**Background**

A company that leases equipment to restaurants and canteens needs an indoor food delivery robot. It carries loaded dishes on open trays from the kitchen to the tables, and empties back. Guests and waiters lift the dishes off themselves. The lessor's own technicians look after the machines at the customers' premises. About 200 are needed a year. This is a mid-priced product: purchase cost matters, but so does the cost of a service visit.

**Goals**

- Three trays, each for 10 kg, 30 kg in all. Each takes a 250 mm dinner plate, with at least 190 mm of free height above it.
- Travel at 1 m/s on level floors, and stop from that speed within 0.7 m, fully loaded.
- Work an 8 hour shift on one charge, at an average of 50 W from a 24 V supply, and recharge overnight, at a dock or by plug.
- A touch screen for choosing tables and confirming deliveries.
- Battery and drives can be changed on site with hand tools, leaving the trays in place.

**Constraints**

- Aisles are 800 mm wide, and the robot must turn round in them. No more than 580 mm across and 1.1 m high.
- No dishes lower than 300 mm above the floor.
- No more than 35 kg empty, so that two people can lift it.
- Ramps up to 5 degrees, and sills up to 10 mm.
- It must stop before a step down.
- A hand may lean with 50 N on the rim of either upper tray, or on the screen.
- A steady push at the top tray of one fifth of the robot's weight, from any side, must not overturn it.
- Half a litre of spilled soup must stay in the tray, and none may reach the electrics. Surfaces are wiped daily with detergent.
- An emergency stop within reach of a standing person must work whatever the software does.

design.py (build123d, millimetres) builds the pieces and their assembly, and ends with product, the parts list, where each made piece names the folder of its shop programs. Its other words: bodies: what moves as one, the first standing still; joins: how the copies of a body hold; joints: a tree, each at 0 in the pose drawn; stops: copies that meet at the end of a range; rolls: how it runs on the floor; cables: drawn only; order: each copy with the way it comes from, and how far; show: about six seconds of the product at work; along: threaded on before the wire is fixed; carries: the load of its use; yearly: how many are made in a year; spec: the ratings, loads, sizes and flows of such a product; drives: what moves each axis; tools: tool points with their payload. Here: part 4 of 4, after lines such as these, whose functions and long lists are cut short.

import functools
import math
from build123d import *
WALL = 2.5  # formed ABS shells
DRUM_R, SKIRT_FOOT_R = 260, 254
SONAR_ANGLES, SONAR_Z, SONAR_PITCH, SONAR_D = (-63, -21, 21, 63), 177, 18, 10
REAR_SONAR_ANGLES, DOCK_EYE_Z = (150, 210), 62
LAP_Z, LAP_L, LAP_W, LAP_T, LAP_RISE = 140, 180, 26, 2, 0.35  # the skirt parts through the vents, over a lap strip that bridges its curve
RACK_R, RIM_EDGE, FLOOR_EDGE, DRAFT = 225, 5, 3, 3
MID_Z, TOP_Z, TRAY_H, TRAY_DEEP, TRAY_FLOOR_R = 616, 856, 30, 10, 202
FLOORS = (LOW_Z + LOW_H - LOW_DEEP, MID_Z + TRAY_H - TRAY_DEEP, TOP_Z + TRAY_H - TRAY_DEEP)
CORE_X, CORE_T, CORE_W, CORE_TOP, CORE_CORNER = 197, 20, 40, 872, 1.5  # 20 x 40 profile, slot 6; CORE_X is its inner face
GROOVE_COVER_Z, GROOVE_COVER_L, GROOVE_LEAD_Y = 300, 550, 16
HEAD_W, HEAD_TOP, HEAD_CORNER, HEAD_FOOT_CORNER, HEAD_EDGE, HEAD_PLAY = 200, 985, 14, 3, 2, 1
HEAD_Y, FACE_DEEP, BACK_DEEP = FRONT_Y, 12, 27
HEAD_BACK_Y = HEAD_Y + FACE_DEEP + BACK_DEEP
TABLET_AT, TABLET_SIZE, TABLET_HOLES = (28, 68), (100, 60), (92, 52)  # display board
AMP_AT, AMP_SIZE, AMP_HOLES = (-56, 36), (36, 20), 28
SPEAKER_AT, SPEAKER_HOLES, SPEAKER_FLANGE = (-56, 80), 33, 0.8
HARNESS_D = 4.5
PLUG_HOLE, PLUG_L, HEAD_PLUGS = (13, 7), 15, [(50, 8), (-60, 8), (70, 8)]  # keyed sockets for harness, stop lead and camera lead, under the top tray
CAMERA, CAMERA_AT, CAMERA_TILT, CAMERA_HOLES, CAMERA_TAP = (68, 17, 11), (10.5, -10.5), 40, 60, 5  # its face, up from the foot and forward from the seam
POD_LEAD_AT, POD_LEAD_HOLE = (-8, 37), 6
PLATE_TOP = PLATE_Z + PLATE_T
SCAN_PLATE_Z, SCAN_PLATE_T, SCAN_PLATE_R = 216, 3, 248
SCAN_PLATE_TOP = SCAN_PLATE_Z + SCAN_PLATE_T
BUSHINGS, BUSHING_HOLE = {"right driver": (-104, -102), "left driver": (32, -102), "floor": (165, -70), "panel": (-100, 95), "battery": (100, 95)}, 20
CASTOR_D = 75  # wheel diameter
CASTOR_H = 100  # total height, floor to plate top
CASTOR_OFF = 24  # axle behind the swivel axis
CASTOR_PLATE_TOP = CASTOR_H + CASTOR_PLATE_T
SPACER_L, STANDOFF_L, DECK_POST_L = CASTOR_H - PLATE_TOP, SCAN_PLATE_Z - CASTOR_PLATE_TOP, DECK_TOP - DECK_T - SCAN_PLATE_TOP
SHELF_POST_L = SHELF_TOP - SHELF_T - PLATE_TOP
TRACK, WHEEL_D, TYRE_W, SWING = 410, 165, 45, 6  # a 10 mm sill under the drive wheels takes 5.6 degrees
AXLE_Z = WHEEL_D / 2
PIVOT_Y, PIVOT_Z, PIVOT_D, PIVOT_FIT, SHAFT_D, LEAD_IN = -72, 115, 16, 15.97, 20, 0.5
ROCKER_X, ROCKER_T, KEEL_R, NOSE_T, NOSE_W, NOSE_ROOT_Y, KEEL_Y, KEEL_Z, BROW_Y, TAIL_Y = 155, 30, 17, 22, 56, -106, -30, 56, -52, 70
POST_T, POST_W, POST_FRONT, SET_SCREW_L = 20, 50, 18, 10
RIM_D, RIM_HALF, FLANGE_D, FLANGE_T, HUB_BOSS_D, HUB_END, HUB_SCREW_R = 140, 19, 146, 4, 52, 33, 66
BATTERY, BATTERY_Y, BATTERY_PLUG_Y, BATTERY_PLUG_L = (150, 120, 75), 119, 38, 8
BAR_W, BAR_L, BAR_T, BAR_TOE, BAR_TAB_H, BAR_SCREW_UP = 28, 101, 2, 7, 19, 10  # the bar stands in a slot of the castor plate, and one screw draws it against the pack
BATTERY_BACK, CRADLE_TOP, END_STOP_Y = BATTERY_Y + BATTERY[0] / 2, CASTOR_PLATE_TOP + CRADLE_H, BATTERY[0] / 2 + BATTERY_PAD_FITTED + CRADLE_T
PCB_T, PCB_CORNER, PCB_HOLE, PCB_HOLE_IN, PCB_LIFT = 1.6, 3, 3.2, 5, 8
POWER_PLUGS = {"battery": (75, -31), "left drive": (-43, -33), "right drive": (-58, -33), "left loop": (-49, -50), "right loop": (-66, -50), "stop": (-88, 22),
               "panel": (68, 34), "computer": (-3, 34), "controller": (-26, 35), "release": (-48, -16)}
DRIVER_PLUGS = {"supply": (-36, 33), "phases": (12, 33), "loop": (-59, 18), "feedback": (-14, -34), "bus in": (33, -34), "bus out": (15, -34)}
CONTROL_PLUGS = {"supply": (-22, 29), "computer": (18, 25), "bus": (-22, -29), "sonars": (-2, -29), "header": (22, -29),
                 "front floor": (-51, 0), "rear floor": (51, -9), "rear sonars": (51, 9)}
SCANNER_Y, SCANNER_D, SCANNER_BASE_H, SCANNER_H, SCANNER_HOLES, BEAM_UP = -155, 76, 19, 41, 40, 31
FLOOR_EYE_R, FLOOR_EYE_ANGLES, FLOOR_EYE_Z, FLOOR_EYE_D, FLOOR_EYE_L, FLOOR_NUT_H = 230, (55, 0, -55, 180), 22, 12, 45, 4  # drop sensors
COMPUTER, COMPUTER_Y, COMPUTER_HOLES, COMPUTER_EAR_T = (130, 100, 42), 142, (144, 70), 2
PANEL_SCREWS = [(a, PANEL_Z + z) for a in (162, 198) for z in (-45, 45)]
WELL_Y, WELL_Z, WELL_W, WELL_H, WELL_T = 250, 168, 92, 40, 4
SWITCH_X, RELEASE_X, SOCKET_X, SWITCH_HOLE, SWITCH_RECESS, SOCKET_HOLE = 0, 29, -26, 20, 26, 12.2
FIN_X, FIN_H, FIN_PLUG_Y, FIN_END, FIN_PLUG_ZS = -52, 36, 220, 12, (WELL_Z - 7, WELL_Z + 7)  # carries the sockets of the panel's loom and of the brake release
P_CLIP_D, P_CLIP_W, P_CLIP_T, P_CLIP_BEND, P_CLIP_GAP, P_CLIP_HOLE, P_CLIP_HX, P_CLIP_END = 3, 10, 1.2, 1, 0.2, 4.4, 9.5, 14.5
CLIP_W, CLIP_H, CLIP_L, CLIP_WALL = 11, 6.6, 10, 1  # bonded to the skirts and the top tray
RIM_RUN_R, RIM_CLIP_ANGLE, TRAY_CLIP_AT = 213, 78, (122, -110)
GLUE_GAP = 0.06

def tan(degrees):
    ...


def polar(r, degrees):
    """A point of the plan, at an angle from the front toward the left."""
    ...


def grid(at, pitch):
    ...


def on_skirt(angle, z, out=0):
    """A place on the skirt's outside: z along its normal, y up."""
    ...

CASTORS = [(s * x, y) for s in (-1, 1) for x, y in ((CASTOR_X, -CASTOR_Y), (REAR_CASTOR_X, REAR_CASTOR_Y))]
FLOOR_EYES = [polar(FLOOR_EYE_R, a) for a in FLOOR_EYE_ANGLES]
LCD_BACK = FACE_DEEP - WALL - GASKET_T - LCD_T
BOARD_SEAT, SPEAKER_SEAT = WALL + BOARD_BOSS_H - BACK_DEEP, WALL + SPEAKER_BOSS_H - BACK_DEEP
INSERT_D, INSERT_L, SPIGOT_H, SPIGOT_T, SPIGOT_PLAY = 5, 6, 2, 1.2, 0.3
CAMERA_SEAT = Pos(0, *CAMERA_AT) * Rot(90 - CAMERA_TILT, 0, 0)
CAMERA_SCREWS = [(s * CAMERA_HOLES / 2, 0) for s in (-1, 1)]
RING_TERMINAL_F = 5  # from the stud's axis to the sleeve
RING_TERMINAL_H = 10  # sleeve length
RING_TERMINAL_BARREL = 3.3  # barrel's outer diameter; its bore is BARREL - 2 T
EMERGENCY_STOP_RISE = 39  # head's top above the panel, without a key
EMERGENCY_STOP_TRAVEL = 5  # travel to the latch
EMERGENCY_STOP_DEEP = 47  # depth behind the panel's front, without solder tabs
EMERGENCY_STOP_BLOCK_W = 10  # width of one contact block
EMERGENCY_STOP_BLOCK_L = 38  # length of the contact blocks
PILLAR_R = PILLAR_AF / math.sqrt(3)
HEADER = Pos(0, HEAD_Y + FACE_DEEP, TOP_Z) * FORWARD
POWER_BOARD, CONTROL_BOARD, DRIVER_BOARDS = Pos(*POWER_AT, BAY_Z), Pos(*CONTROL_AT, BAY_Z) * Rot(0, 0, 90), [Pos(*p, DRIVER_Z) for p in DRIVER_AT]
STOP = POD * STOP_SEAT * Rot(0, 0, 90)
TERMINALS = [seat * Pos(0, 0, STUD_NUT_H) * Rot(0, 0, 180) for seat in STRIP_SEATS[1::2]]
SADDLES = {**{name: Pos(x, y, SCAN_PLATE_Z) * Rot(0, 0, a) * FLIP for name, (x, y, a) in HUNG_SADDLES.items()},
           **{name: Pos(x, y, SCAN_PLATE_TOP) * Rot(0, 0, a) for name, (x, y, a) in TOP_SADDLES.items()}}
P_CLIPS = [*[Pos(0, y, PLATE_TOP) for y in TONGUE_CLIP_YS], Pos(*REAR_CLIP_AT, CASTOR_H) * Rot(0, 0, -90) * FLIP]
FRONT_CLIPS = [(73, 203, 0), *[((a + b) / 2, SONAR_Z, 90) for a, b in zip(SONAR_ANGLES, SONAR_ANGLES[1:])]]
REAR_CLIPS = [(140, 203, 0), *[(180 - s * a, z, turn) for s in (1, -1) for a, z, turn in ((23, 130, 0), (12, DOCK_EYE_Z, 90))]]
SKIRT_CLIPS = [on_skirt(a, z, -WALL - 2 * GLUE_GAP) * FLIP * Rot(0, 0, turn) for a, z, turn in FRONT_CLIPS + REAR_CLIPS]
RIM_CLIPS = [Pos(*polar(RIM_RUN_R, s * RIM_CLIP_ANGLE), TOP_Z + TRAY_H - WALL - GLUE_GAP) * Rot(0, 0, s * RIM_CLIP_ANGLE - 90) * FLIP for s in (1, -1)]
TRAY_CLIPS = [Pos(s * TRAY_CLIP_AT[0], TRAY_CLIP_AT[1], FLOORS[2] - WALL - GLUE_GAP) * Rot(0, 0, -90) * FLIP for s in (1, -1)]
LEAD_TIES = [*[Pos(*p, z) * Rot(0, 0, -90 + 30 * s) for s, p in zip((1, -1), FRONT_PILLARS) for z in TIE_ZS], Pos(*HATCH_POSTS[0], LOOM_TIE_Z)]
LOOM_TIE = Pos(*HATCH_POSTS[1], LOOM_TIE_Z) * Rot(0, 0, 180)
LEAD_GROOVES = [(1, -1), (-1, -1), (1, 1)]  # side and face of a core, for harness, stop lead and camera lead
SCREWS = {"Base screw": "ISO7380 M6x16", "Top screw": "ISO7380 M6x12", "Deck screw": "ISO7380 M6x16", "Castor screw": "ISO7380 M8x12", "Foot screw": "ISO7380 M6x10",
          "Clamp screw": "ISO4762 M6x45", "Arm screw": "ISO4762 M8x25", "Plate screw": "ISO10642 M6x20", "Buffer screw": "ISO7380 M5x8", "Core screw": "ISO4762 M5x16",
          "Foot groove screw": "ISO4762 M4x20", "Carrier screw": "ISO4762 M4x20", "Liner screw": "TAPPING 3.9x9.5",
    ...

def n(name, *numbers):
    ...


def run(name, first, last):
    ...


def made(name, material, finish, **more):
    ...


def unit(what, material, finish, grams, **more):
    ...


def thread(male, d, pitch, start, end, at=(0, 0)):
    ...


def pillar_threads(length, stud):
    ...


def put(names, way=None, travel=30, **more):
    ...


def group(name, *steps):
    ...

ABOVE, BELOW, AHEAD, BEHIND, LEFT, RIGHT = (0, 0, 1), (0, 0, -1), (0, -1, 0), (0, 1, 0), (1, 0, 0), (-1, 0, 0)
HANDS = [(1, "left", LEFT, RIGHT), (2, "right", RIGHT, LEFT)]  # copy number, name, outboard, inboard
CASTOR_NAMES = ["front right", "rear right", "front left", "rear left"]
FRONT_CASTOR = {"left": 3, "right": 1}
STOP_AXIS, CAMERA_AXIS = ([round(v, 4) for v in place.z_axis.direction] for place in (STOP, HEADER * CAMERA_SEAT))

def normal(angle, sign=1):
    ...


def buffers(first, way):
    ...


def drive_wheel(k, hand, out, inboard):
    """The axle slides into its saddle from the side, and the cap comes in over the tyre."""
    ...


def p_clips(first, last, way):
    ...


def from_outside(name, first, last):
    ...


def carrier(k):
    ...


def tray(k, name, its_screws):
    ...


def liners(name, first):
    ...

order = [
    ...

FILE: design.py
    group("header", put("Header back-1"), put(run("Insert", 1, 4), BEHIND), put(run("Harness socket", 1, 3), BEHIND), put("@stop pod", BEHIND), put(run("Pod screw", 1, 4), AHEAD, 40),
          put("Depth camera-1", [0, CAMERA_AXIS[2], -CAMERA_AXIS[1]], 50), put(n("Camera screw", 1, 2), CAMERA_AXIS),
          put(["Display board-1", "Amplifier-1"], AHEAD, 40), put([f"Speaker {part}-1" for part in ("frame", "magnet", "cone", "terminals")], AHEAD, 40),
          put(run("Module screw", 1, 6) + run("Speaker screw", 1, 4), AHEAD), put("@screen", AHEAD), put(run("Case screw", 1, 4), BEHIND, 40)),
    # The base is built on a stand, open above and below
    put("Bottom plate-1"), *buffers(1, ABOVE), put(run("Floor sensor", 1, 4), ABOVE), put(run("Floor sensor nut", 1, 4), ABOVE, 45), put(run("Floor sensor nut", 5, 8), BELOW),
    *p_clips(1, 3, ABOVE), put("@running gear", ABOVE, 80), put(run("Spacer", 1, 3) + n("Shelf post", 1, 2), ABOVE, 150), put(run("Base screw", 1, 9), BELOW), put(n("Spacer", 4, 5), ABOVE),
    put("@rear castors", ABOVE, 230), put(n("Standoff", 1, 2), ABOVE), put("Plate screw-1", ABOVE), put("@cradle", ABOVE, 120), put(run("Cradle screw", 1, 4), ABOVE),
    put("@upper frame", ABOVE, 70), put(run("Top screw", 1, 4), ABOVE), put(run("Deck post", 1, 6), ABOVE, 50),
    # The base's leads are laid and tied while its sides are open. Three leads go into the cores' grooves, with their plugs standing above the cores
    *[put(tie, in_place="tied") for tie in [*run("Cable tie", 1, 5), "Loom tie-1"]], put(n("Groove cover", 1, 2), AHEAD), put("Groove cover-3", BEHIND),
    put("Deck-1", ABOVE, 600), put(run("Deck screw", 1, 6), ABOVE),
    *[put(f"@{hand} foot", path=[[5 * inboard[0], 0, 0], [0, 0, 40]]) for k, hand, out, inboard in HANDS], *from_outside("Foot groove screw", 1, 4), put(run("Foot screw", 1, 8), ABOVE),
    # Boards and computer slide in under the deck, and are screwed through its holes. For service, a skirt, the upright covers and the lower liners come off,
    # and lowest tray and drum cover slide up the cores; the rack stays bolted on
    put("Controller board-1", path=[[0, 0, 40], [-40, 0, 0], [0, -320, 0]]), put("Power board-1", path=[[0, 0, 40], [0, -320, 0]]), put(run("Board screw", 1, 10), ABOVE, 100),
    put("Computer-1", path=[[0, 0, 2], [0, 180, 0]]), put(run("Computer screw", 1, 4), ABOVE, 110),
    put("Drum cover-1", ABOVE, 650), put(run("Washer", 17, 20), ABOVE), put(run("Cover screw", 1, 4), ABOVE), put("Tray seal-1", ABOVE, 600),
    *carrier(1), *tray(1, "Low tray-1", run("Tray screw", 1, 4)), put(n("Core seal", 1, 2), ABOVE, 500), *liners("Lower liner", 1),
    *carrier(2), put("Tray plate-1", ABOVE, 260), *tray(2, "Middle tray-1", run("Tray plate screw", 1, 4)), *liners("Upper liner", 5),
    # The header goes on closed; its three leads are clipped and plugged in afterwards, from under the top tray
    *carrier(3), *tray(3, "@top tray", run("Tray screw", 5, 8)), put("@header", AHEAD, 120), put(run("Header screw", 1, 4), BEHIND, 60),
    put(run("Cover pad", 1, 3), LEFT), put(run("Cover pad", 4, 6), RIGHT), put("Upright cover-1", LEFT, 40), put("Upright cover-2", RIGHT, 40),
    # What wears goes in last, from the sides, and comes out the same way. Each skirt has one plug and four screws; the drivers come out before the scanner
    *[step for hand in HANDS for step in drive_wheel(*hand)],
    put("@scanner", path=[[0, 0, -46], [0, -160, 0]]), put(n("Scanner foot screw", 1, 2), BELOW, 200),
    put("@drivers", AHEAD, 190), put(n("Shelf screw", 1, 2), AHEAD, 140), put("Base screw-10", BELOW),
    put("@front skirt", AHEAD, DRUM_R + LAP_W), put("@rear skirt", BEHIND, DRUM_R), put(run("Washer", 9, 16), BELOW, 15), put(run("Skirt screw", 1, 8), BELOW, 15),
    # With the robot on its wheels, the battery slides through the hatch to its end stop, and the bar shuts it in
    put("Battery-1", BEHIND, DRUM_R), put("Battery bar-1", path=[[0, 0, BAR_TOE + 1], [0, 90, 0]]), put("Bar screw-1", BEHIND, 90),
    put("@rear panel", BEHIND, 90), *[put(f"Panel screw-{k}", normal(a)) for k, (a, z) in enumerate(PANEL_SCREWS, 1)],
    *[put(mat, path=[[0, 0, 40], [0, 450, 0]]) for mat in n("Tray mat", 1, 2)], put("Top mat-1", path=[[0, 0, 2], [0, 12, 0], [0, 0, 12], [0, 450, 0]]),
]


def cable(d, colour, *corners, start_on="frame"):
    """Straight from corner to corner, with a bend of three diameters at each. Its first straight may belong to a moving body."""
    places = [Vector(p) for p in corners]
    ways = [(b - a).normalized() for a, b in zip(places, places[1:])]
    points = [(places[0], ways[0])]
    for corner, before, after in zip(places[1:], ways, ways[1:]):
        back = 3 * d * tan(before.get_angle(after) / 2)
        points += [(corner - before * back, before), (corner + after * back, after)] if back > 0.2 else [(corner, after)]
    points.append((places[-1], ways[-1]))
    through = [[start_on if k < 2 else "frame", [round(v, 2) for v in p], [round(v, 3) for v in way]] for k, (p, way) in enumerate(points)]
    return {"d": d, "finish": f"{colour} plastic", "through": through}


def spot(place, x=0, y=0, z=0):
    return (place * Pos(x, y, z)).position


def plug(board, plugs, name, z, aside=0):
    """From a board's upright socket straight up to z."""
    foot = spot(board, plugs[name][0], plugs[name][1] + aside, PCB_T)
    return [foot, (foot.X, foot.Y, z)]


power, control = functools.partial(plug, POWER_BOARD, POWER_PLUGS), functools.partial(plug, CONTROL_BOARD, CONTROL_PLUGS)
driver = {hand: functools.partial(plug, DRIVER_BOARDS[k - 1], DRIVER_PLUGS) for k, hand, out, inboard in HANDS}


def bushing(name, dx, dy, *heights):
    return [(BUSHINGS[name][0] + dx, BUSHINGS[name][1] + dy, z) for z in heights]


def held(place, way, aside, high, reach=10):
    """Straight through a clip or saddle, heading about that way."""
    return sorted((spot(place, aside, s * reach, high) for s in (-1, 1)), key=Vector(way).dot)


def hung(name, way, z, aside=0):
    return held(SADDLES[name], way, aside, SCAN_PLATE_Z - z)


def saddled(name, way):
    return held(SADDLES[name], way, 0, ON_PLATE - SCAN_PLATE_TOP)


def tied(tie, d, *heights, aside=0):
    p = spot(tie, PILLAR_R + d / 2, aside)
    return [(p.X, p.Y, z) for z in heights]


def floor_eye(k):
    return [(*FLOOR_EYES[k], FLOOR_EYE_Z + FLOOR_EYE_L + up) for up in (0, 12)]


def motor_leads(k, hand, out, inboard):
    """Out of the hollow axle, and up to their saddle in a slack bow."""
    def lead(d, colour, dz, aside, socket):
        saddle, z = hung(f"{hand} motor", AHEAD, LOW_RUN, aside), AXLE_Z + dz
        return cable(d, colour, (out[0] * (TRACK / 2 - RIM_HALF), 0, z), (out[0] * 115, 0, z), (saddle[0].X, 12 - 2 * dz, z + 14), (saddle[0].X, 12 - 2 * dz, LOW_RUN), saddle[1],
                     *driver[hand](socket, LOW_RUN)[::-1], start_on=f"{hand} rocker")
    return [lead(4, "black", 1.6, 3, "phases"), lead(3, "grey", -2, -3, "feedback")]


def in_skirt(angle, z):
    return spot(on_skirt(angle, z, -WALL - 2 * GLUE_GAP - CLIP_H / 2))


def beside(angle, z, side):
    """Out of a case on the skirt, toward greater angles or against them."""
    return [spot(on_skirt(angle, z, -WALL - 7), side * x) for x in (10, 16)]


def skirt_feed(clip, angle, side):
    """From its slack on the scanner plate over the edge, down through the skirt's clip, and into the first sonar."""
    return [in_skirt(clip[0], ON_PLATE + 6), in_skirt(clip[0], SONAR_Z), *beside(angle, SONAR_Z, side)[::-1]]


def in_header(*points):
    return [spot(HEADER, *p) for p in points]


def up_the_rack(k, aside):
    """Up a covered groove, through the clips in the top tray's hollow rim and under its floor, and into the header's socket."""
    (s, face), (x, up) = LEAD_GROOVES[k], HEAD_PLUGS[k]
    groove, rim, floor = (s * (CORE_X + CORE_T / 2), face * GROOVE_LEAD_Y), held(RIM_CLIPS[s < 0], AHEAD, aside, CLIP_H / 2, 7), held(TRAY_CLIPS[s < 0], (-s, 0, 0), aside, CLIP_H / 2)
    z, y = rim[0].Z, floor[0].Y
    return [(*groove, GROOVE_COVER_Z - 15), (*groove, z + face), *[(RIM_RUN_R + aside, -8, z)] * (face > 0), *rim, *[(*polar(RIM_RUN_R + aside, s * a), z) for a in (68, 60)],
            (s * (172 + aside / 2), y - 15, z - 13), (s * 150, y - 8, z - 13), *floor, (s * 96, y, TOP_Z + up), (x, y, TOP_Z + up), *in_header((x, up, -BACK_DEEP))]


def panel_loom(socket, aside, high, z):
    """The loop behind its tie lets the panel come out far enough to be unplugged, and is too short to reach a tyre."""
    down = tied(LOOM_TIE, 5, LOW_RUN + 3 + aside, 122, aside=-aside)
    return cable(5, "grey", *power(socket, high), *bushing("panel", 0, aside, high, LOW_RUN + 3 + aside), hung("panel", BEHIND, LOW_RUN + 3 + aside)[1], *down,
                 (-135, down[1][1], 122), (-135, down[1][1], z), (FIN_X - 30, FIN_PLUG_Y, z), (FIN_X, FIN_PLUG_Y, z))


def panel_wire(colour, x, y, dz, socket, pin):
    """From a tab behind the panel to a pin (along y, up) of one of the fin's sockets."""
    end = (FIN_PLUG_Y + pin[0], FIN_PLUG_ZS[socket] + pin[1])
    return cable(2, colour, (x, y, WELL_Z + dz), (x, end[0], WELL_Z + dz), (max(x - 16, FIN_BACK + 3), *end), (FIN_BACK, *end))


def stop_core(s, t):
    """From the header's socket over the camera into the pod, and to the left or right end of the front or rear contact block."""
    (x, up), (hole_x, hole_up), a, b = HEAD_PLUGS[1], POD_LEAD_AT, 0.7 * s, 0.7 * t
    end = spot(STOP, t * EMERGENCY_STOP_BLOCK_W / 2, -s * (EMERGENCY_STOP_BLOCK_L / 2 - 5), 8 - EMERGENCY_STOP_DEEP)
    inside = in_header((x - b, up - a, PLUG_L - BACK_DEEP), (x - b, up - a, a - 3), (x - b, 31 + b, a - 3), (hole_x + a, 31 + b, a - 3), (hole_x + a, 31 + b, -16),
                       (hole_x + a, hole_up + b, -23), (hole_x + a, hole_up + b, -BACK_DEEP - 5 + b))
    return cable(1.2, "yellow", *inside, (s * 17, HEAD_BACK_Y + 5 - b, end.Z - 2), (s * (26 + t), end.Y - 7, end.Z), (s * (26 + t), end.Y, end.Z), end)


LOW_RUN, HIGH_RUN, ON_PLATE = SCAN_PLATE_Z - 22, SCAN_PLATE_Z - 16, SCAN_PLATE_TOP + 3.6  # heights at which leads lie in the saddles
BATTERY_PLUG = Vector(BATTERY_PLUG_Y, BATTERY_BACK + BATTERY_PLUG_L, CASTOR_PLATE_TOP + BATTERY[2] / 2)
FIN_BACK, SWITCH_TABS_Y, SOCKET_TABS_Y = FIN_X + PLUG_L, WELL_Y - 22, WELL_Y - 18.5
PORT_Y, PORT_Z = COMPUTER_Y - COMPUTER[1] / 2 + 3, SCAN_PLATE_TOP + 16
IN_P_CLIP, MODULE_TOP = P_CLIP_T + P_CLIP_D / 2, BOARD_SEAT + PCB_T

# Rails and their loads
#   Battery, 25.2 V, 17.4 Ah, 30 A: its 20 A fuse and its plug face the hatch; all other fuses reset themselves. Red lead to the power board and its shunt.
#   Drive rail, 24 V, 16 A: relay K1 switches it on through 10 ohms, and K3 bridges these 0.15 s later, if the rail has risen; one red lead to each driver.
#     Each driver feeds its hub motor (4.5 A rated, 13 A peak) by the black lead, and reads Hall sensors and encoder by the grey one.
#   Stop button, two channels in the yellow lead. Each contact drops a self-holding relay; the controller reads both, and has the drivers brake within 0.8 s.
#     Whatever the software does, K2 opens each driver's orange loop, and so its gate supply, after 0.9 s, and K1 drops after 1.1 s.
#     Letting the button out starts nothing: each channel needs a new rising edge on its own enable line. The controller gives these after a tap on the screen,
#     and only if it has seen both channels, both gate supplies and the drive rail fall.
#   There is no friction brake. K1 at rest lays 1 ohm across the drive rail, which the motors feed through the bridges' diodes: 7 A and 76 N at 1 m/s.
#     A second later K4 bridges the resistor; the laden robot then creeps at 0.25 m/s on 5 degrees, so it is not parked on a slope.
#     The red rocker on the rear panel opens this circuit, with or without a battery, and both stop channels with it: the robot then rolls with about 12 N.
#   Switched rail, 24 V, 3 A: through the black rocker to the two converters, the timers and the relays' coils.
#   12 V, 3 A: computer with its fan, and through the controller board the header (display board, display, amplifier, speaker).
#   5 V, 2 A: controller board, four floor sensors (green leads), six sonars and the dock receiver (RS485 chains). Scanner, depth camera and controller hang on the computer's USB.
#     A knock shows in the inertial unit and the motors' current, and halts it.
#   CAN: controller, left driver, right driver. Charge, 29.4 V, 4 A: socket or strips, each through a diode, then a fuse.
# Speeds that the controller allows
#   1 m/s only while the depth camera reports floor to 1.2 m ahead of the axles: 0.2 s to react and 0.39 m at 1.3 m/s2 leave the front castors 0.47 m short of an edge.
#   0.5 m/s, with half that ramp, on slopes over 2 degrees; 0.2 m/s over sills.
#   0.3 m/s without that report, and 0.2 m/s backward: there the floor sensors alone stop it, in 50 and 25 mm.
cables = [
    cable(6, "red", BATTERY_PLUG, BATTERY_PLUG + (0, 26, 0), (110, 208, 150), (106, 178, LOW_RUN), hung("battery", AHEAD, LOW_RUN, 2.5)[0], *bushing("battery", 2.5, 0, LOW_RUN, 288),
          *power("battery", 288)[::-1]),
    cable(5, "red", *power("left drive", 280), *bushing("left driver", 0, -4, 280, 203), *driver["left"]("supply", 185)[::-1]),
    cable(5, "red", *power("right drive", 280), *bushing("right driver", 0, -4, 280, 203), *driver["right"]("supply", 185)[::-1]),
    *[cable(3, "orange", *power(f"{hand} loop", 264), *bushing(f"{hand} driver", -4, 2, 264, HIGH_RUN), *driver[hand]("loop", HIGH_RUN)[::-1]) for hand in driver],
    *[c for hand in HANDS for c in motor_leads(*hand)],
    cable(3, "blue", *control("bus", 270), *bushing("left driver", 4, 2, 270, HIGH_RUN), *driver["left"]("bus in", HIGH_RUN)[::-1]),
    cable(3, "blue", *driver["left"]("bus out", 186), (54, -186, 186), *driver["right"]("bus in", 186)[::-1]),

    # The floor sensors' leads keep away from the castors: up the pillars, and down the middle of the bottom plate
    cable(3, "green", *floor_eye(0), *tied(LEAD_TIES[0], 3, 100, HIGH_RUN), (163, -116, HIGH_RUN), *bushing("floor", 0, -4, HIGH_RUN, 252), *control("front floor", 252, -3.5)[::-1]),
    cable(3, "green", *floor_eye(1), (0, -208, 79), (0, -208, PLATE_TOP + IN_P_CLIP), (0, -30, PLATE_TOP + IN_P_CLIP), (0, -30, HIGH_RUN), (163, -30, HIGH_RUN),
          *bushing("floor", -2, 2, HIGH_RUN, 257), *control("front floor", 257)[::-1]),
    cable(3, "green", *floor_eye(2), *tied(LEAD_TIES[2], 3, 100, HIGH_RUN), (-163, -116, HIGH_RUN), (-163, -26, HIGH_RUN), (167, -26, HIGH_RUN),
          *bushing("floor", 2, 2, HIGH_RUN, 262), *control("front floor", 262, 3.5)[::-1]),
    cable(3, "green", *floor_eye(3), *held(P_CLIPS[3], LEFT, 0, IN_P_CLIP, 14), (78, 230, 94), (78, 230, 120), *tied(LEAD_TIES[4], 3, 120, HIGH_RUN),
          hung("battery", AHEAD, HIGH_RUN, -3.5)[0], *bushing("battery", -3.5, 0, HIGH_RUN, 256), (98, 72, 256), *control("rear floor", 256)[::-1]),

    # Each skirt's lead has slack on the scanner plate, so that the skirt comes 100 mm off before it is unplugged
    cable(4, "black", *control("sonars", 254), (175, -10, 254), (185, -45, ON_PLATE), *saddled("sonars", AHEAD), (196, -118, ON_PLATE), (135, -150, ON_PLATE), (150, -178, ON_PLATE),
          (215, -112, ON_PLATE), (218, -82, ON_PLATE), *skirt_feed(FRONT_CLIPS[0], SONAR_ANGLES[-1], 1)),
    *[cable(4, "black", *beside(a, SONAR_Z, 1), *held(clip, LEFT, 0, CLIP_H / 2), *beside(b, SONAR_Z, -1)[::-1]) for a, b, clip in zip(SONAR_ANGLES, SONAR_ANGLES[1:], SKIRT_CLIPS[1:])],
    cable(4, "black", *control("rear sonars", 268), (140, 85, 268), *saddled("rear sonars", BEHIND), (100, 185, ON_PLATE), (124, 204, ON_PLATE), (142, 162, ON_PLATE),
          *skirt_feed(REAR_CLIPS[0], REAR_SONAR_ANGLES[0], -1)),
    *[cable(4, "black", beside(a, SONAR_Z, s)[0], in_skirt(upper[0], SONAR_Z), in_skirt(upper[0], DOCK_EYE_Z), *held(lower, (-s, 0, 0), 0, CLIP_H / 2), *beside(180, DOCK_EYE_Z, -s)[::-1])
      for s, a, upper, lower in zip((1, -1), REAR_SONAR_ANGLES, REAR_CLIPS[1::2], SKIRT_CLIPS[6::2])],

    cable(4, "red", *power("computer", 262), (-40, 60, 262), (-40, 60, PORT_Z), (-40, PORT_Y, PORT_Z)),
    cable(5, "grey", *power("controller", 270), *control("supply", 270)[::-1]),
    cable(4, "black", *control("computer", 276), (-15, 60, 276), (-15, 60, PORT_Z), (-15, PORT_Y, PORT_Z)),
    cable(4, "black", (0, SCANNER_Y + SCANNER_D / 2, ON_PLATE), (0, -83, ON_PLATE), (74, -83, ON_PLATE), (74, 56, ON_PLATE), (18, 56, PORT_Z), (18, PORT_Y, PORT_Z)),

    panel_loom("panel", 2.7, 288, FIN_PLUG_ZS[0]), panel_loom("release", -2.7, 274, FIN_PLUG_ZS[1]),
    *[panel_wire("brown", SWITCH_X, SWITCH_TABS_Y, s * 3.5, 0, (-4, s * 1.5)) for s in (-1, 1)],
    *[panel_wire(colour, SOCKET_X, SOCKET_TABS_Y, dz, 0, (dy, 1.5)) for colour, dy, dz in (("red", 0, 0), ("black", 4, -4))],
    # The braking current takes two pins of its socket each way
    *[panel_wire(colour, RELEASE_X + dx, SWITCH_TABS_Y, s * 3.5, 1, (-dx / 2 - 2, s * 1.5)) for colour, dx in (("orange", 4), ("yellow", -4)) for s in (-1, 1)],
    *[cable(2.5, colour, end, end - (8, 0, 0), (-14, FIN_PLUG_Y + dy, end.Z + 16), (FIN_BACK + 6, FIN_PLUG_Y + dy, FIN_PLUG_ZS[0] - 1.5), (FIN_BACK, FIN_PLUG_Y + dy, FIN_PLUG_ZS[0] - 1.5))
      for colour, dy, end in zip(("black", "red"), (0, 4), [spot(p, RING_TERMINAL_F + RING_TERMINAL_H, 0, RING_TERMINAL_BARREL / 2) for p in TERMINALS])],

    cable(HARNESS_D, "black", *control("header", 275), (CORE_X + CORE_T / 2, -54, 240), *up_the_rack(0, -2.2)),
    cable(HARNESS_D, "yellow", *power("stop", 265), (-CORE_X - CORE_T / 2, -54, 240), *up_the_rack(1, 0)),
    cable(4, "black", (43, PORT_Y, PORT_Z), (43, 70, PORT_Z), (100, 70, ON_PLATE), (CORE_X + CORE_T / 2, 70, ON_PLATE), *up_the_rack(2, 2.3)),
    *[cable(1.4, colour, *in_header((HEAD_PLUGS[0][0] + dx, HEAD_PLUGS[0][1], PLUG_L - BACK_DEEP), (HEAD_PLUGS[0][0] + dx, HEAD_PLUGS[0][1], -6),
                                    (TABLET_AT[0] + 28 + dx, TABLET_AT[1] - 35, MODULE_TOP + 3), (TABLET_AT[0] + 28 + dx, TABLET_AT[1] - 27, MODULE_TOP + 3)))
      for colour, dx in (("red", -3), ("white", -1), ("green", 1), ("black", 3))],
    cable(2, "black", *in_header((*HEAD_PLUGS[2], PLUG_L - BACK_DEEP), (*HEAD_PLUGS[2], -2), (58, 25, -2)), *[spot(HEADER * CAMERA_SEAT, 20, CAMERA[1] / 2 + up, -CAMERA[2] / 2) for up in (7, 0)]),
    *[stop_core(s, t) for s in (-1, 1) for t in (-1, 1)],
    # The display's flat cable is 150 long and lies in a Z fold: it is plugged with the face lying beside the back
    cable(0.3, "white", *in_header(*[(TABLET_AT[0], up, z) for up, z in ((TABLET_AT[1] + 28.5, MODULE_TOP + 1), (112, MODULE_TOP + 1), (112, -5), (38, -5), (38, -1.5), (82, -1.5), (82, LCD_BACK))])),
    *[cable(1.4, colour, *in_header(*[(TABLET_AT[0] - x, TABLET_AT[1] - 22 + dy, MODULE_TOP + 3) for x in (38, 48)], *[(AMP_AT[0] + x, AMP_AT[1] - 7 + dy, MODULE_TOP + 4) for x in (18, 6)]))
      for colour, dy in (("red", 2), ("white", 0), ("black", -2))],
    *[cable(1.4, colour, *in_header((AMP_AT[0] + dx, AMP_AT[1] + 9.5, MODULE_TOP + 4), (SPEAKER_AT[0] + dx, SPEAKER_AT[1] - 17.5, SPEAKER_SEAT + 10)))
      for colour, dx in (("red", 3), ("black", -3))],
]

WHITE, ALU, FOLDED, BARE = "white plastic", "aluminium 6061-T6", "aluminium 5052-H32", "aluminium"
MOTOR = "6.5 inch hub servo motor 165 x 45 with solid tyre, 24 V 150 W, 4 N m, Hall sensors and 4096 step encoder, axle 16 with flats 14"
CASTOR = "swivel castor, top plate 77 x 67, 75 x 25 polyurethane, offset 24, 75 kg"
BUFFER = "rubber foot 25 x 12, screw hole M5, 14 kg"
TERMINAL = "crimp ring terminal M3, red, 0.5-1.5 mm2"
FLOOR_EYE = "infrared floor sensor M12 x 45, 10 to 80 mm, 5 V 0.1 W"
SCANNER = "360 degree laser scanner 76 x 41 with its own motor, 12 m, USB 5 V 2.5 W"
STOP_BUTTON = "emergency stop button 22 mm, 40 mm head, twist release, 2 NC"
LOUDSPEAKER = "full-range loudspeaker 40 x 40 x 18, 4 ohm, 3 W"
DC_SOCKET = "DC barrel socket, panel 5.5 x 2.5, M12, 30 V 5 A"

product = {
    "name": "Three-tray restaurant delivery robot",
    "yearly": 200,
    "pieces": {
        **{name: entry for shell in ("Front skirt", "Rear skirt", "Drum cover", "Low tray", "Middle tray", "Top tray", "Upright cover", "Lower liner", "Upper liner") for name, entry in made(shell, "ABS", WHITE).items()},
        **made("Header face", "PA12", "white paint"), **made("Header back", "PA12", "white paint"), **made("Rear panel", "PA12", "white paint"), **made("Stop pod", "PA12", "yellow paint"),
        **made("Lap strip", "ABS", "black plastic"), **made("Tray mat", "silicone", WHITE), **made("Top mat", "silicone", WHITE),
        **made("Screen gasket", "foam", "black foam"), **made("Vent filter", "foam", "black foam"), **made("Core seal", "rubber EPDM", "white rubber"),
        **made("Upright core", "aluminium 6063-T6", "black anodised"),
        **made("Tray carrier", FOLDED, BARE), **made("Tray plate", ALU, BARE), **made("Header bracket", "mild steel S235", "white paint"), **made("Screen bracket", FOLDED, BARE),
        **made("Bottom plate", ALU, BARE), **made("Castor plate", ALU, BARE), **made("Driver shelf", FOLDED, BARE), **made("Deck", ALU, BARE), **made("Scanner plate", ALU, "black paint"),
        **made("Foot bracket", "mild steel S235", "zinc steel"), **made("Battery cradle", "galvanised steel DX51D", "zinc steel"),
        **made("Battery bar", "galvanised steel DX51D", "zinc steel"), **made("Battery pad", "foam", "black foam"), **made("Scanner foot", ALU, BARE), **made("Pod floor", "ABS", WHITE),
        **made("Spacer", "free-cutting steel 11SMnPb30", "zinc steel", threads=pillar_threads(SPACER_L, False)),
        **made("Standoff", "free-cutting steel 11SMnPb30", "zinc steel", threads=pillar_threads(STANDOFF_L, True)),
        **made("Deck post", "free-cutting steel 11SMnPb30", "zinc steel", threads=pillar_threads(DECK_POST_L, True)),
        **made("Shelf post", "free-cutting steel 11SMnPb30", "zinc steel", threads=pillar_threads(SHELF_POST_L, True)),
        **made("Pivot shaft", "steel C45", "nickel"), **made("Pivot post", ALU, BARE), **made("Rocker", ALU, BARE), **made("Castor arm", ALU, BARE), **made("Clamp cap", ALU, BARE),
        **made("Charging strip", "brass C260", "nickel"),
        **made("Power board", "FR4", "green plastic"), **made("Driver board", "FR4", "green plastic"), **made("Controller board", "FR4", "green plastic"),
        **{name: {"bought": size} for name, size in SCREWS.items()},
        "Tray nut": {"bought": "CLINCH M3"}, **{f"{name} nut": {"bought": "CLINCH M4"} for name in ("Bracket", "Computer", "Carrier", "Foot", "Scanner", "Bar")},
        "Standoff nut": {"bought": "ISO7040 M6"}, "Strip nut": {"bought": "ISO10511 M3"}, "Stud nut": {"bought": "ISO4032 M3"}, "Insert": {"bought": f"INSERT M4x{INSERT_L}"},
        "Washer": {"bought": "ISO7089 M4"}, "Set screw": {"bought": f"ISO4026 M6x{SET_SCREW_L}"},
        "Panel nut": unit("bonding nut M4 on a 15 mm base, steel", "mild steel", "zinc steel", 2.2, threads=[thread(False, 4, 0.7, 0, 5)]),
        "Axle": unit(MOTOR, "steel, with laminations and copper", "blackened steel", 1250), "Hub": unit(MOTOR, "aluminium, with steel and NdFeB", "black paint", 1350),
        "Tyre": unit(MOTOR, "rubber", "black rubber", 300),
        "Circlip": unit("shaft circlip DIN 471 16 x 1, groove 15.2 x 1.1", "spring steel", "blackened spring steel", 0.76),
        "Shim": unit("shim ring DIN 988 16 x 22 x 1", "mild steel", "bright steel", 1.4),
        "Bush": unit("flanged plain bush 16 x 18 x 12, flange 24, plastic", "filled pa6 with solid lubricant", "dark grey plastic", 1.22),
        "Buffer": unit(BUFFER, "rubber", "black rubber", 5.23), "Buffer washer": unit(BUFFER, "zinc steel", "zinc steel", 0.8),
        "Tray seal": unit("self-adhesive closed-cell sponge strip 5 x 2, 1.4 m", "foam", "grey foam", 2),
        "Harness socket": unit("keyed snap-in panel socket, 6 way, 5 A, for a 13 x 7 cut-out", "pa6", "black plastic", 2),
        "Ring terminal": unit(TERMINAL, "copper, tinned", "tin", 0.42), "Terminal sleeve": unit(TERMINAL, "pvc", "red plastic", 0.08),
        "Cable bushing": unit("nylon snap bushing for a 20 mm hole in a 3 mm panel, bore 17", "pa6", "black plastic", 1.2, flexible=True),
        "Castor top": unit(CASTOR, "zinc steel", "zinc steel", 153), "Castor fork": unit(CASTOR, "zinc steel", "zinc steel", 194), "Castor wheel": unit(CASTOR, "polyurethane", "grey", 87),
        "Board standoff": unit("male-female hexagon standoff M3 x 8 + 4, 5.5 across flats, brass", "brass", "brass", 1.7,
                               threads=[thread(True, 3, 0.5, 0, -4), thread(False, 3, 0.5, PCB_LIFT, PCB_LIFT - 6)]),
        "Battery": unit("lithium-ion battery pack 7S6P 25.2 V 17.4 Ah, 30 A, with protection board, thermistor, 20 A blade fuse and XT60 socket", "cells in a PVC sleeve", "blue plastic", 2400),
        "Cover pad": unit("self-adhesive nylon hook-and-loop tape 70 x 12, both halves", "pa6", "black fabric", 1),
        "Wire saddle": unit("nylon wire saddle 12 x 24, arrowhead for a 4.8 hole in a 3 mm panel", "pa6", "black plastic", 0.7, flexible=True),
        "Cable clip": unit("nylon P-clip 3 mm, 10 wide, M4, black", "pa6", "black plastic", 0.5, flexible=True),
        "Shell clip": unit("bond-on nylon cable clip 9 x 4.6", "pa6", WHITE, 0.3, flexible=True),
        **{name: unit("cable tie 2.5 x 100, nylon, 80 N", "pa66", "natural white nylon", 0.3, flexible=True) for name in ("Cable tie", "Loom tie")},
        "Groove cover": unit(f"snap-in cover strip for slot 6, {GROOVE_COVER_L} long", "pp", "black plastic", 4, flexible=True),
        "Depth camera": unit("depth camera module 68 x 17 x 11, 0.3 to 3 m, 68 x 45 degrees, 30 frames a second, USB 5 V 2 W", "aluminium", "black paint", 22,
                             threads=[thread(False, 3, 0.5, 0, -CAMERA_TAP, p) for p in CAMERA_SCREWS]),
        "Scanner base": unit(SCANNER, "abs", "black plastic", 120, threads=[thread(False, 3, 0.5, 0, 6, p) for p in grid((0, 0), (SCANNER_HOLES, SCANNER_HOLES))]),
        "Scanner head": unit(SCANNER, "abs", "black plastic", 70),
        "Computer": unit("navigation computer 12 V 15 W with fan and Wi-Fi aerial", "aluminium", "dark grey paint", 620),
        "Sonar": unit("ultrasonic range sensor, two 10 mm transducers, RS485, 5 V 0.1 W", "abs", "black plastic", 14),
        "Dock receiver": unit("infrared docking receiver, RS485, 5 V 0.1 W", "abs", "black plastic", 7),
        "Floor sensor": unit(FLOOR_EYE, "abs", "black plastic", 12, threads=[thread(True, FLOOR_EYE_D, 1, 0, FLOOR_EYE_L)]),
        "Floor sensor nut": unit("hexagon nut M12 x 1 x 4, plastic", "pa6", "black plastic", 0.6, threads=[thread(False, FLOOR_EYE_D, 1, 0, FLOOR_NUT_H)]),
        "Display": unit("7 inch LCD 1024 x 600 with touch glass, 2.5 W", "glass", "#1c2c4e plastic", 170),
        "Display board": unit("Android display board 100 x 60, 12 V 6 W", "FR4", "green plastic", 55),
        "Amplifier": unit("class D amplifier module 5 V 3 W", "FR4", "blue plastic", 5),
        "Speaker frame": unit(LOUDSPEAKER, "zinc steel", "zinc steel", 27), "Speaker magnet": unit(LOUDSPEAKER, "hard ferrite", "black ferrite", 16),
        "Speaker cone": unit(LOUDSPEAKER, "paper", "black paper", 0.8, flexible=True), "Speaker terminals": unit(LOUDSPEAKER, "tinned brass on fibre board", "tin", 0.38),
        "Stop button body": unit(STOP_BUTTON, "pa6", "yellow plastic", 14, threads=[thread(True, 22, 1.5, -13, -0.5)]),
        "Stop button head": unit(STOP_BUTTON, "pa6", "red plastic", 14),
        "Stop button nut": unit(STOP_BUTTON, "pa6", "grey plastic", 4, threads=[thread(False, 22, 1.5, -8, -2)]),
        "Stop button contacts": unit(STOP_BUTTON, "pa6", "grey plastic", 28),
        "Power switch": unit("round rocker switch, hole 20, on-off, 10 A 250 V", "pa6", "black plastic", 5.7),
        "Release switch": unit("round rocker switch, hole 20, two poles, on-off, 16 A 250 V", "pa6", "red plastic", 7),
        "Charge socket": unit(DC_SOCKET, "pa6, glass-filled", "black plastic", 2.6, threads=[thread(True, 12, 1, -14, 0)]),
        "Socket nut": unit(DC_SOCKET, "brass, nickel-plated", "nickel", 2, threads=[thread(False, 12, 1, 0, 4.3)]),
    },
    "bodies": {
        "frame": ["Bottom plate-1"],
        **{f"{hand} rocker": [*[f"{name}-{k}" for name in ("Rocker", "Castor arm", "Clamp cap", "Axle")], *n("Bush", k, k + 2), *n("Clamp screw", 2 * k - 1, 2 * k), *n("Arm screw", 2 * k - 1, 2 * k),
                              f"Castor top-{FRONT_CASTOR[hand]}", *run("Castor screw", 4 * FRONT_CASTOR[hand] - 3, 4 * FRONT_CASTOR[hand])] for k, hand, out, inboard in HANDS},
        **{f"{hand} wheel": [f"Hub-{k}", f"Tyre-{k}"] for k, hand, out, inboard in HANDS},
        **{f"{name} fork": [f"Castor fork-{k}"] for k, name in enumerate(CASTOR_NAMES, 1)},
        **{f"{name} castor": [f"Castor wheel-{k}"] for k, name in enumerate(CASTOR_NAMES, 1)},
        "scanner head": ["Scanner head-1"],
        "stop head": ["Stop button head-1"],
    },

    "joins": [
        *[[f"Vent filter-{k}", f"Lap strip-{k}", "glue"] for k in (1, 2)], *[[f"Circlip-{k}", "Pivot shaft-1", "snap"] for k in (1, 2)],
        *[[f"Rocker-{k}", f"Axle-{k}", "clamp"] for k in (1, 2)],
        *[[f"Cover pad-{i + 1}", f"{name}-{i // 3 + 1}", "glue"] for name in ("Upright core", "Upright cover") for i in range(6)],
        *[[f"{nut}-{i + 1}", f"Tray carrier-{i // 4 + 1}", "press"] for nut in ("Tray nut", "Carrier nut") for i in range(12)],
        *[[f"{name}-{i + 1}", f"{seat}-{i % 2 + 1}", "press"] for name, seat in (("Foot nut", "Foot bracket"), ("Bush", "Rocker")) for i in range(4)],
        *[[f"{nut}-{k}", sheet, "press"] for nut, sheet in (("Bracket nut", "Header bracket-1"), ("Computer nut", "Scanner plate-1")) for k in range(1, 5)],
        *[[f"Insert-{k}", "Header back-1", "press"] for k in range(1, 5)],  # knurled, and melted in
        *[[name, "Front skirt-1", "glue"] for name in run("Sonar", 1, 4) + n("Lap strip", 1, 2)],
        *[[name, "Rear skirt-1", "glue"] for name in n("Sonar", 5, 6) + run("Panel nut", 1, 4) + ["Dock receiver-1"]],
        ["Tray seal-1", "Drum cover-1", "glue"], *[[f"Core seal-{k}", "Low tray-1", "glue"] for k in (1, 2)],  # by their self-adhesive backs
        *[[name, "Scanner plate-1", "snap"] for name in run("Cable bushing", 1, 5) + run("Wire saddle", 1, 11)],
        *[[f"Groove cover-{k}", f"Upright core-{core}", "snap"] for k, core in enumerate((1, 2, 1), 1)],
        *[[clip, shell, "glue"] for shell, first, last in (("Front skirt-1", 1, 4), ("Rear skirt-1", 5, 9), ("Top tray-1", 10, 13)) for clip in run("Shell clip", first, last)],
        *[[f"Cable tie-{k}", post, "tie"] for k, post in enumerate(("Shelf post-1", "Spacer-4", "Shelf post-2", "Spacer-5", "Standoff-3"), 1)], ["Loom tie-1", "Standoff-4", "tie"],
        *[[f"Harness socket-{k}", wall, "snap"] for k, wall in enumerate(3 * ["Header back-1"] + 2 * ["Rear panel-1"], 1)],
        *[[f"Scanner nut-{k}", "Scanner plate-1", "press"] for k in (1, 2)], ["Bar nut-1", "Battery cradle-1", "press"], ["Battery pad-1", "Battery cradle-1", "glue"],
        ["Tray mat-1", "Low tray-1", "rests"], ["Tray mat-2", "Middle tray-1", "rests"], ["Top mat-1", "Top tray-1", "rests"],
        ["Screen gasket-1", "Header face-1", "glue"], *[[f"{name} switch-1", "Rear panel-1", "snap"] for name in ("Power", "Release")],
    ],
    "joints": [
        *[joint for k, hand, out, inboard in HANDS for joint in (
            {"name": f"{hand} suspension", "type": "hinge", "on": "frame", "moves": f"{hand} rocker", "at": [out[0] * ROCKER_X, PIVOT_Y, PIVOT_Z], "axis": [1, 0, 0], "range": [-SWING, SWING]},
            {"name": f"{hand} wheel", "type": "hinge", "on": f"{hand} rocker", "moves": f"{hand} wheel", "at": [out[0] * TRACK / 2, 0, AXLE_Z], "axis": [1, 0, 0]})],
        *[joint for name, (x, y) in zip(CASTOR_NAMES, CASTORS) for joint in (
            {"name": f"{name} swivel", "type": "hinge", "on": "frame" if y > 0 else f"{name.split()[1]} rocker", "moves": f"{name} fork", "at": [x, y, CASTOR_H], "axis": [0, 0, 1]},
            {"name": f"{name} castor", "type": "hinge", "on": f"{name} fork", "moves": f"{name} castor", "at": [x, y + CASTOR_OFF, CASTOR_D / 2], "axis": [1, 0, 0]})],
        {"name": "scanner", "type": "hinge", "on": "frame", "moves": "scanner head", "at": [0, SCANNER_Y, SCAN_PLATE_Z + BEAM_UP], "axis": [0, 0, 1]},
        # The stop button latches when pressed, and a twist lets it out again
        {"name": "stop button", "type": "slide", "on": "frame", "moves": "stop head", "at": [round(v, 2) for v in (STOP * Pos(0, 0, EMERGENCY_STOP_RISE)).position],
         "axis": [-v for v in STOP_AXIS], "range": [0, EMERGENCY_STOP_TRAVEL]},
    ],
    "stops": [{"joint": f"{hand} suspension", "at": way * SWING, "between": [f"Rocker-{k}", f"Buffer-{k + up}"]} for k, hand, out, inboard in HANDS for way, up in ((-1, 0), (1, 2))],
    "drives": [*[{"joint": f"{hand} wheel", "by": [f"Axle-{k}", f"Hub-{k}"], "rated": 4, "peak": 12, "speed": 700, "brake": False} for k, hand, out, inboard in HANDS],
               {"joint": "scanner", "by": ["Scanner base-1", "Scanner head-1"], "rated": 0.01, "peak": 0.02, "speed": 3600, "brake": False}],
    "rolls": {"along": [0, -1, 0], "wheels": [*[[f"{hand} wheel", f"Tyre-{k}"] for k, hand, out, inboard in HANDS],
                                              *[[f"{name} castor", f"Castor wheel-{k}"] for k, name in enumerate(CASTOR_NAMES, 1)]]},
    "tools": [{"on": f"{tray} tray-1", "at": [0, 0, z], "payload_kg": 10} for tray, z in zip(("Low", "Middle", "Top"), FLOORS)],
    "carries": [{"on": [f"{tray} tray-1"], "newtons": 100} for tray in ("Low", "Middle", "Top")],
    "cables": cables,
    "order": order,
    "show": [
        {"move": {"roll": 700, "scanner": 1260}, "seconds": 2.6},
        {"move": {"scanner": 1620}, "light": True, "seconds": 0.8},
        {"move": {"roll": 620, "scanner": 1980, **{f"{name} swivel": 180 for name in CASTOR_NAMES}}, "seconds": 0.8},
        {"move": {"roll": 0, "scanner": 2700}, "seconds": 1.8}],
    "spec": {"size": [2 * DRUM_R, None, HEAD_TOP], "grams": 31300, "volts": 24, "watts": 50, "run_hours": 8,
             "loads": [{"on": f"{tray} tray-1", "newtons": 50, "way": BELOW, "at": [0, RACK_R - 10, z + TRAY_H]} for tray, z in (("Middle", MID_Z), ("Top", TOP_Z))]},  # a hand on the rim
}
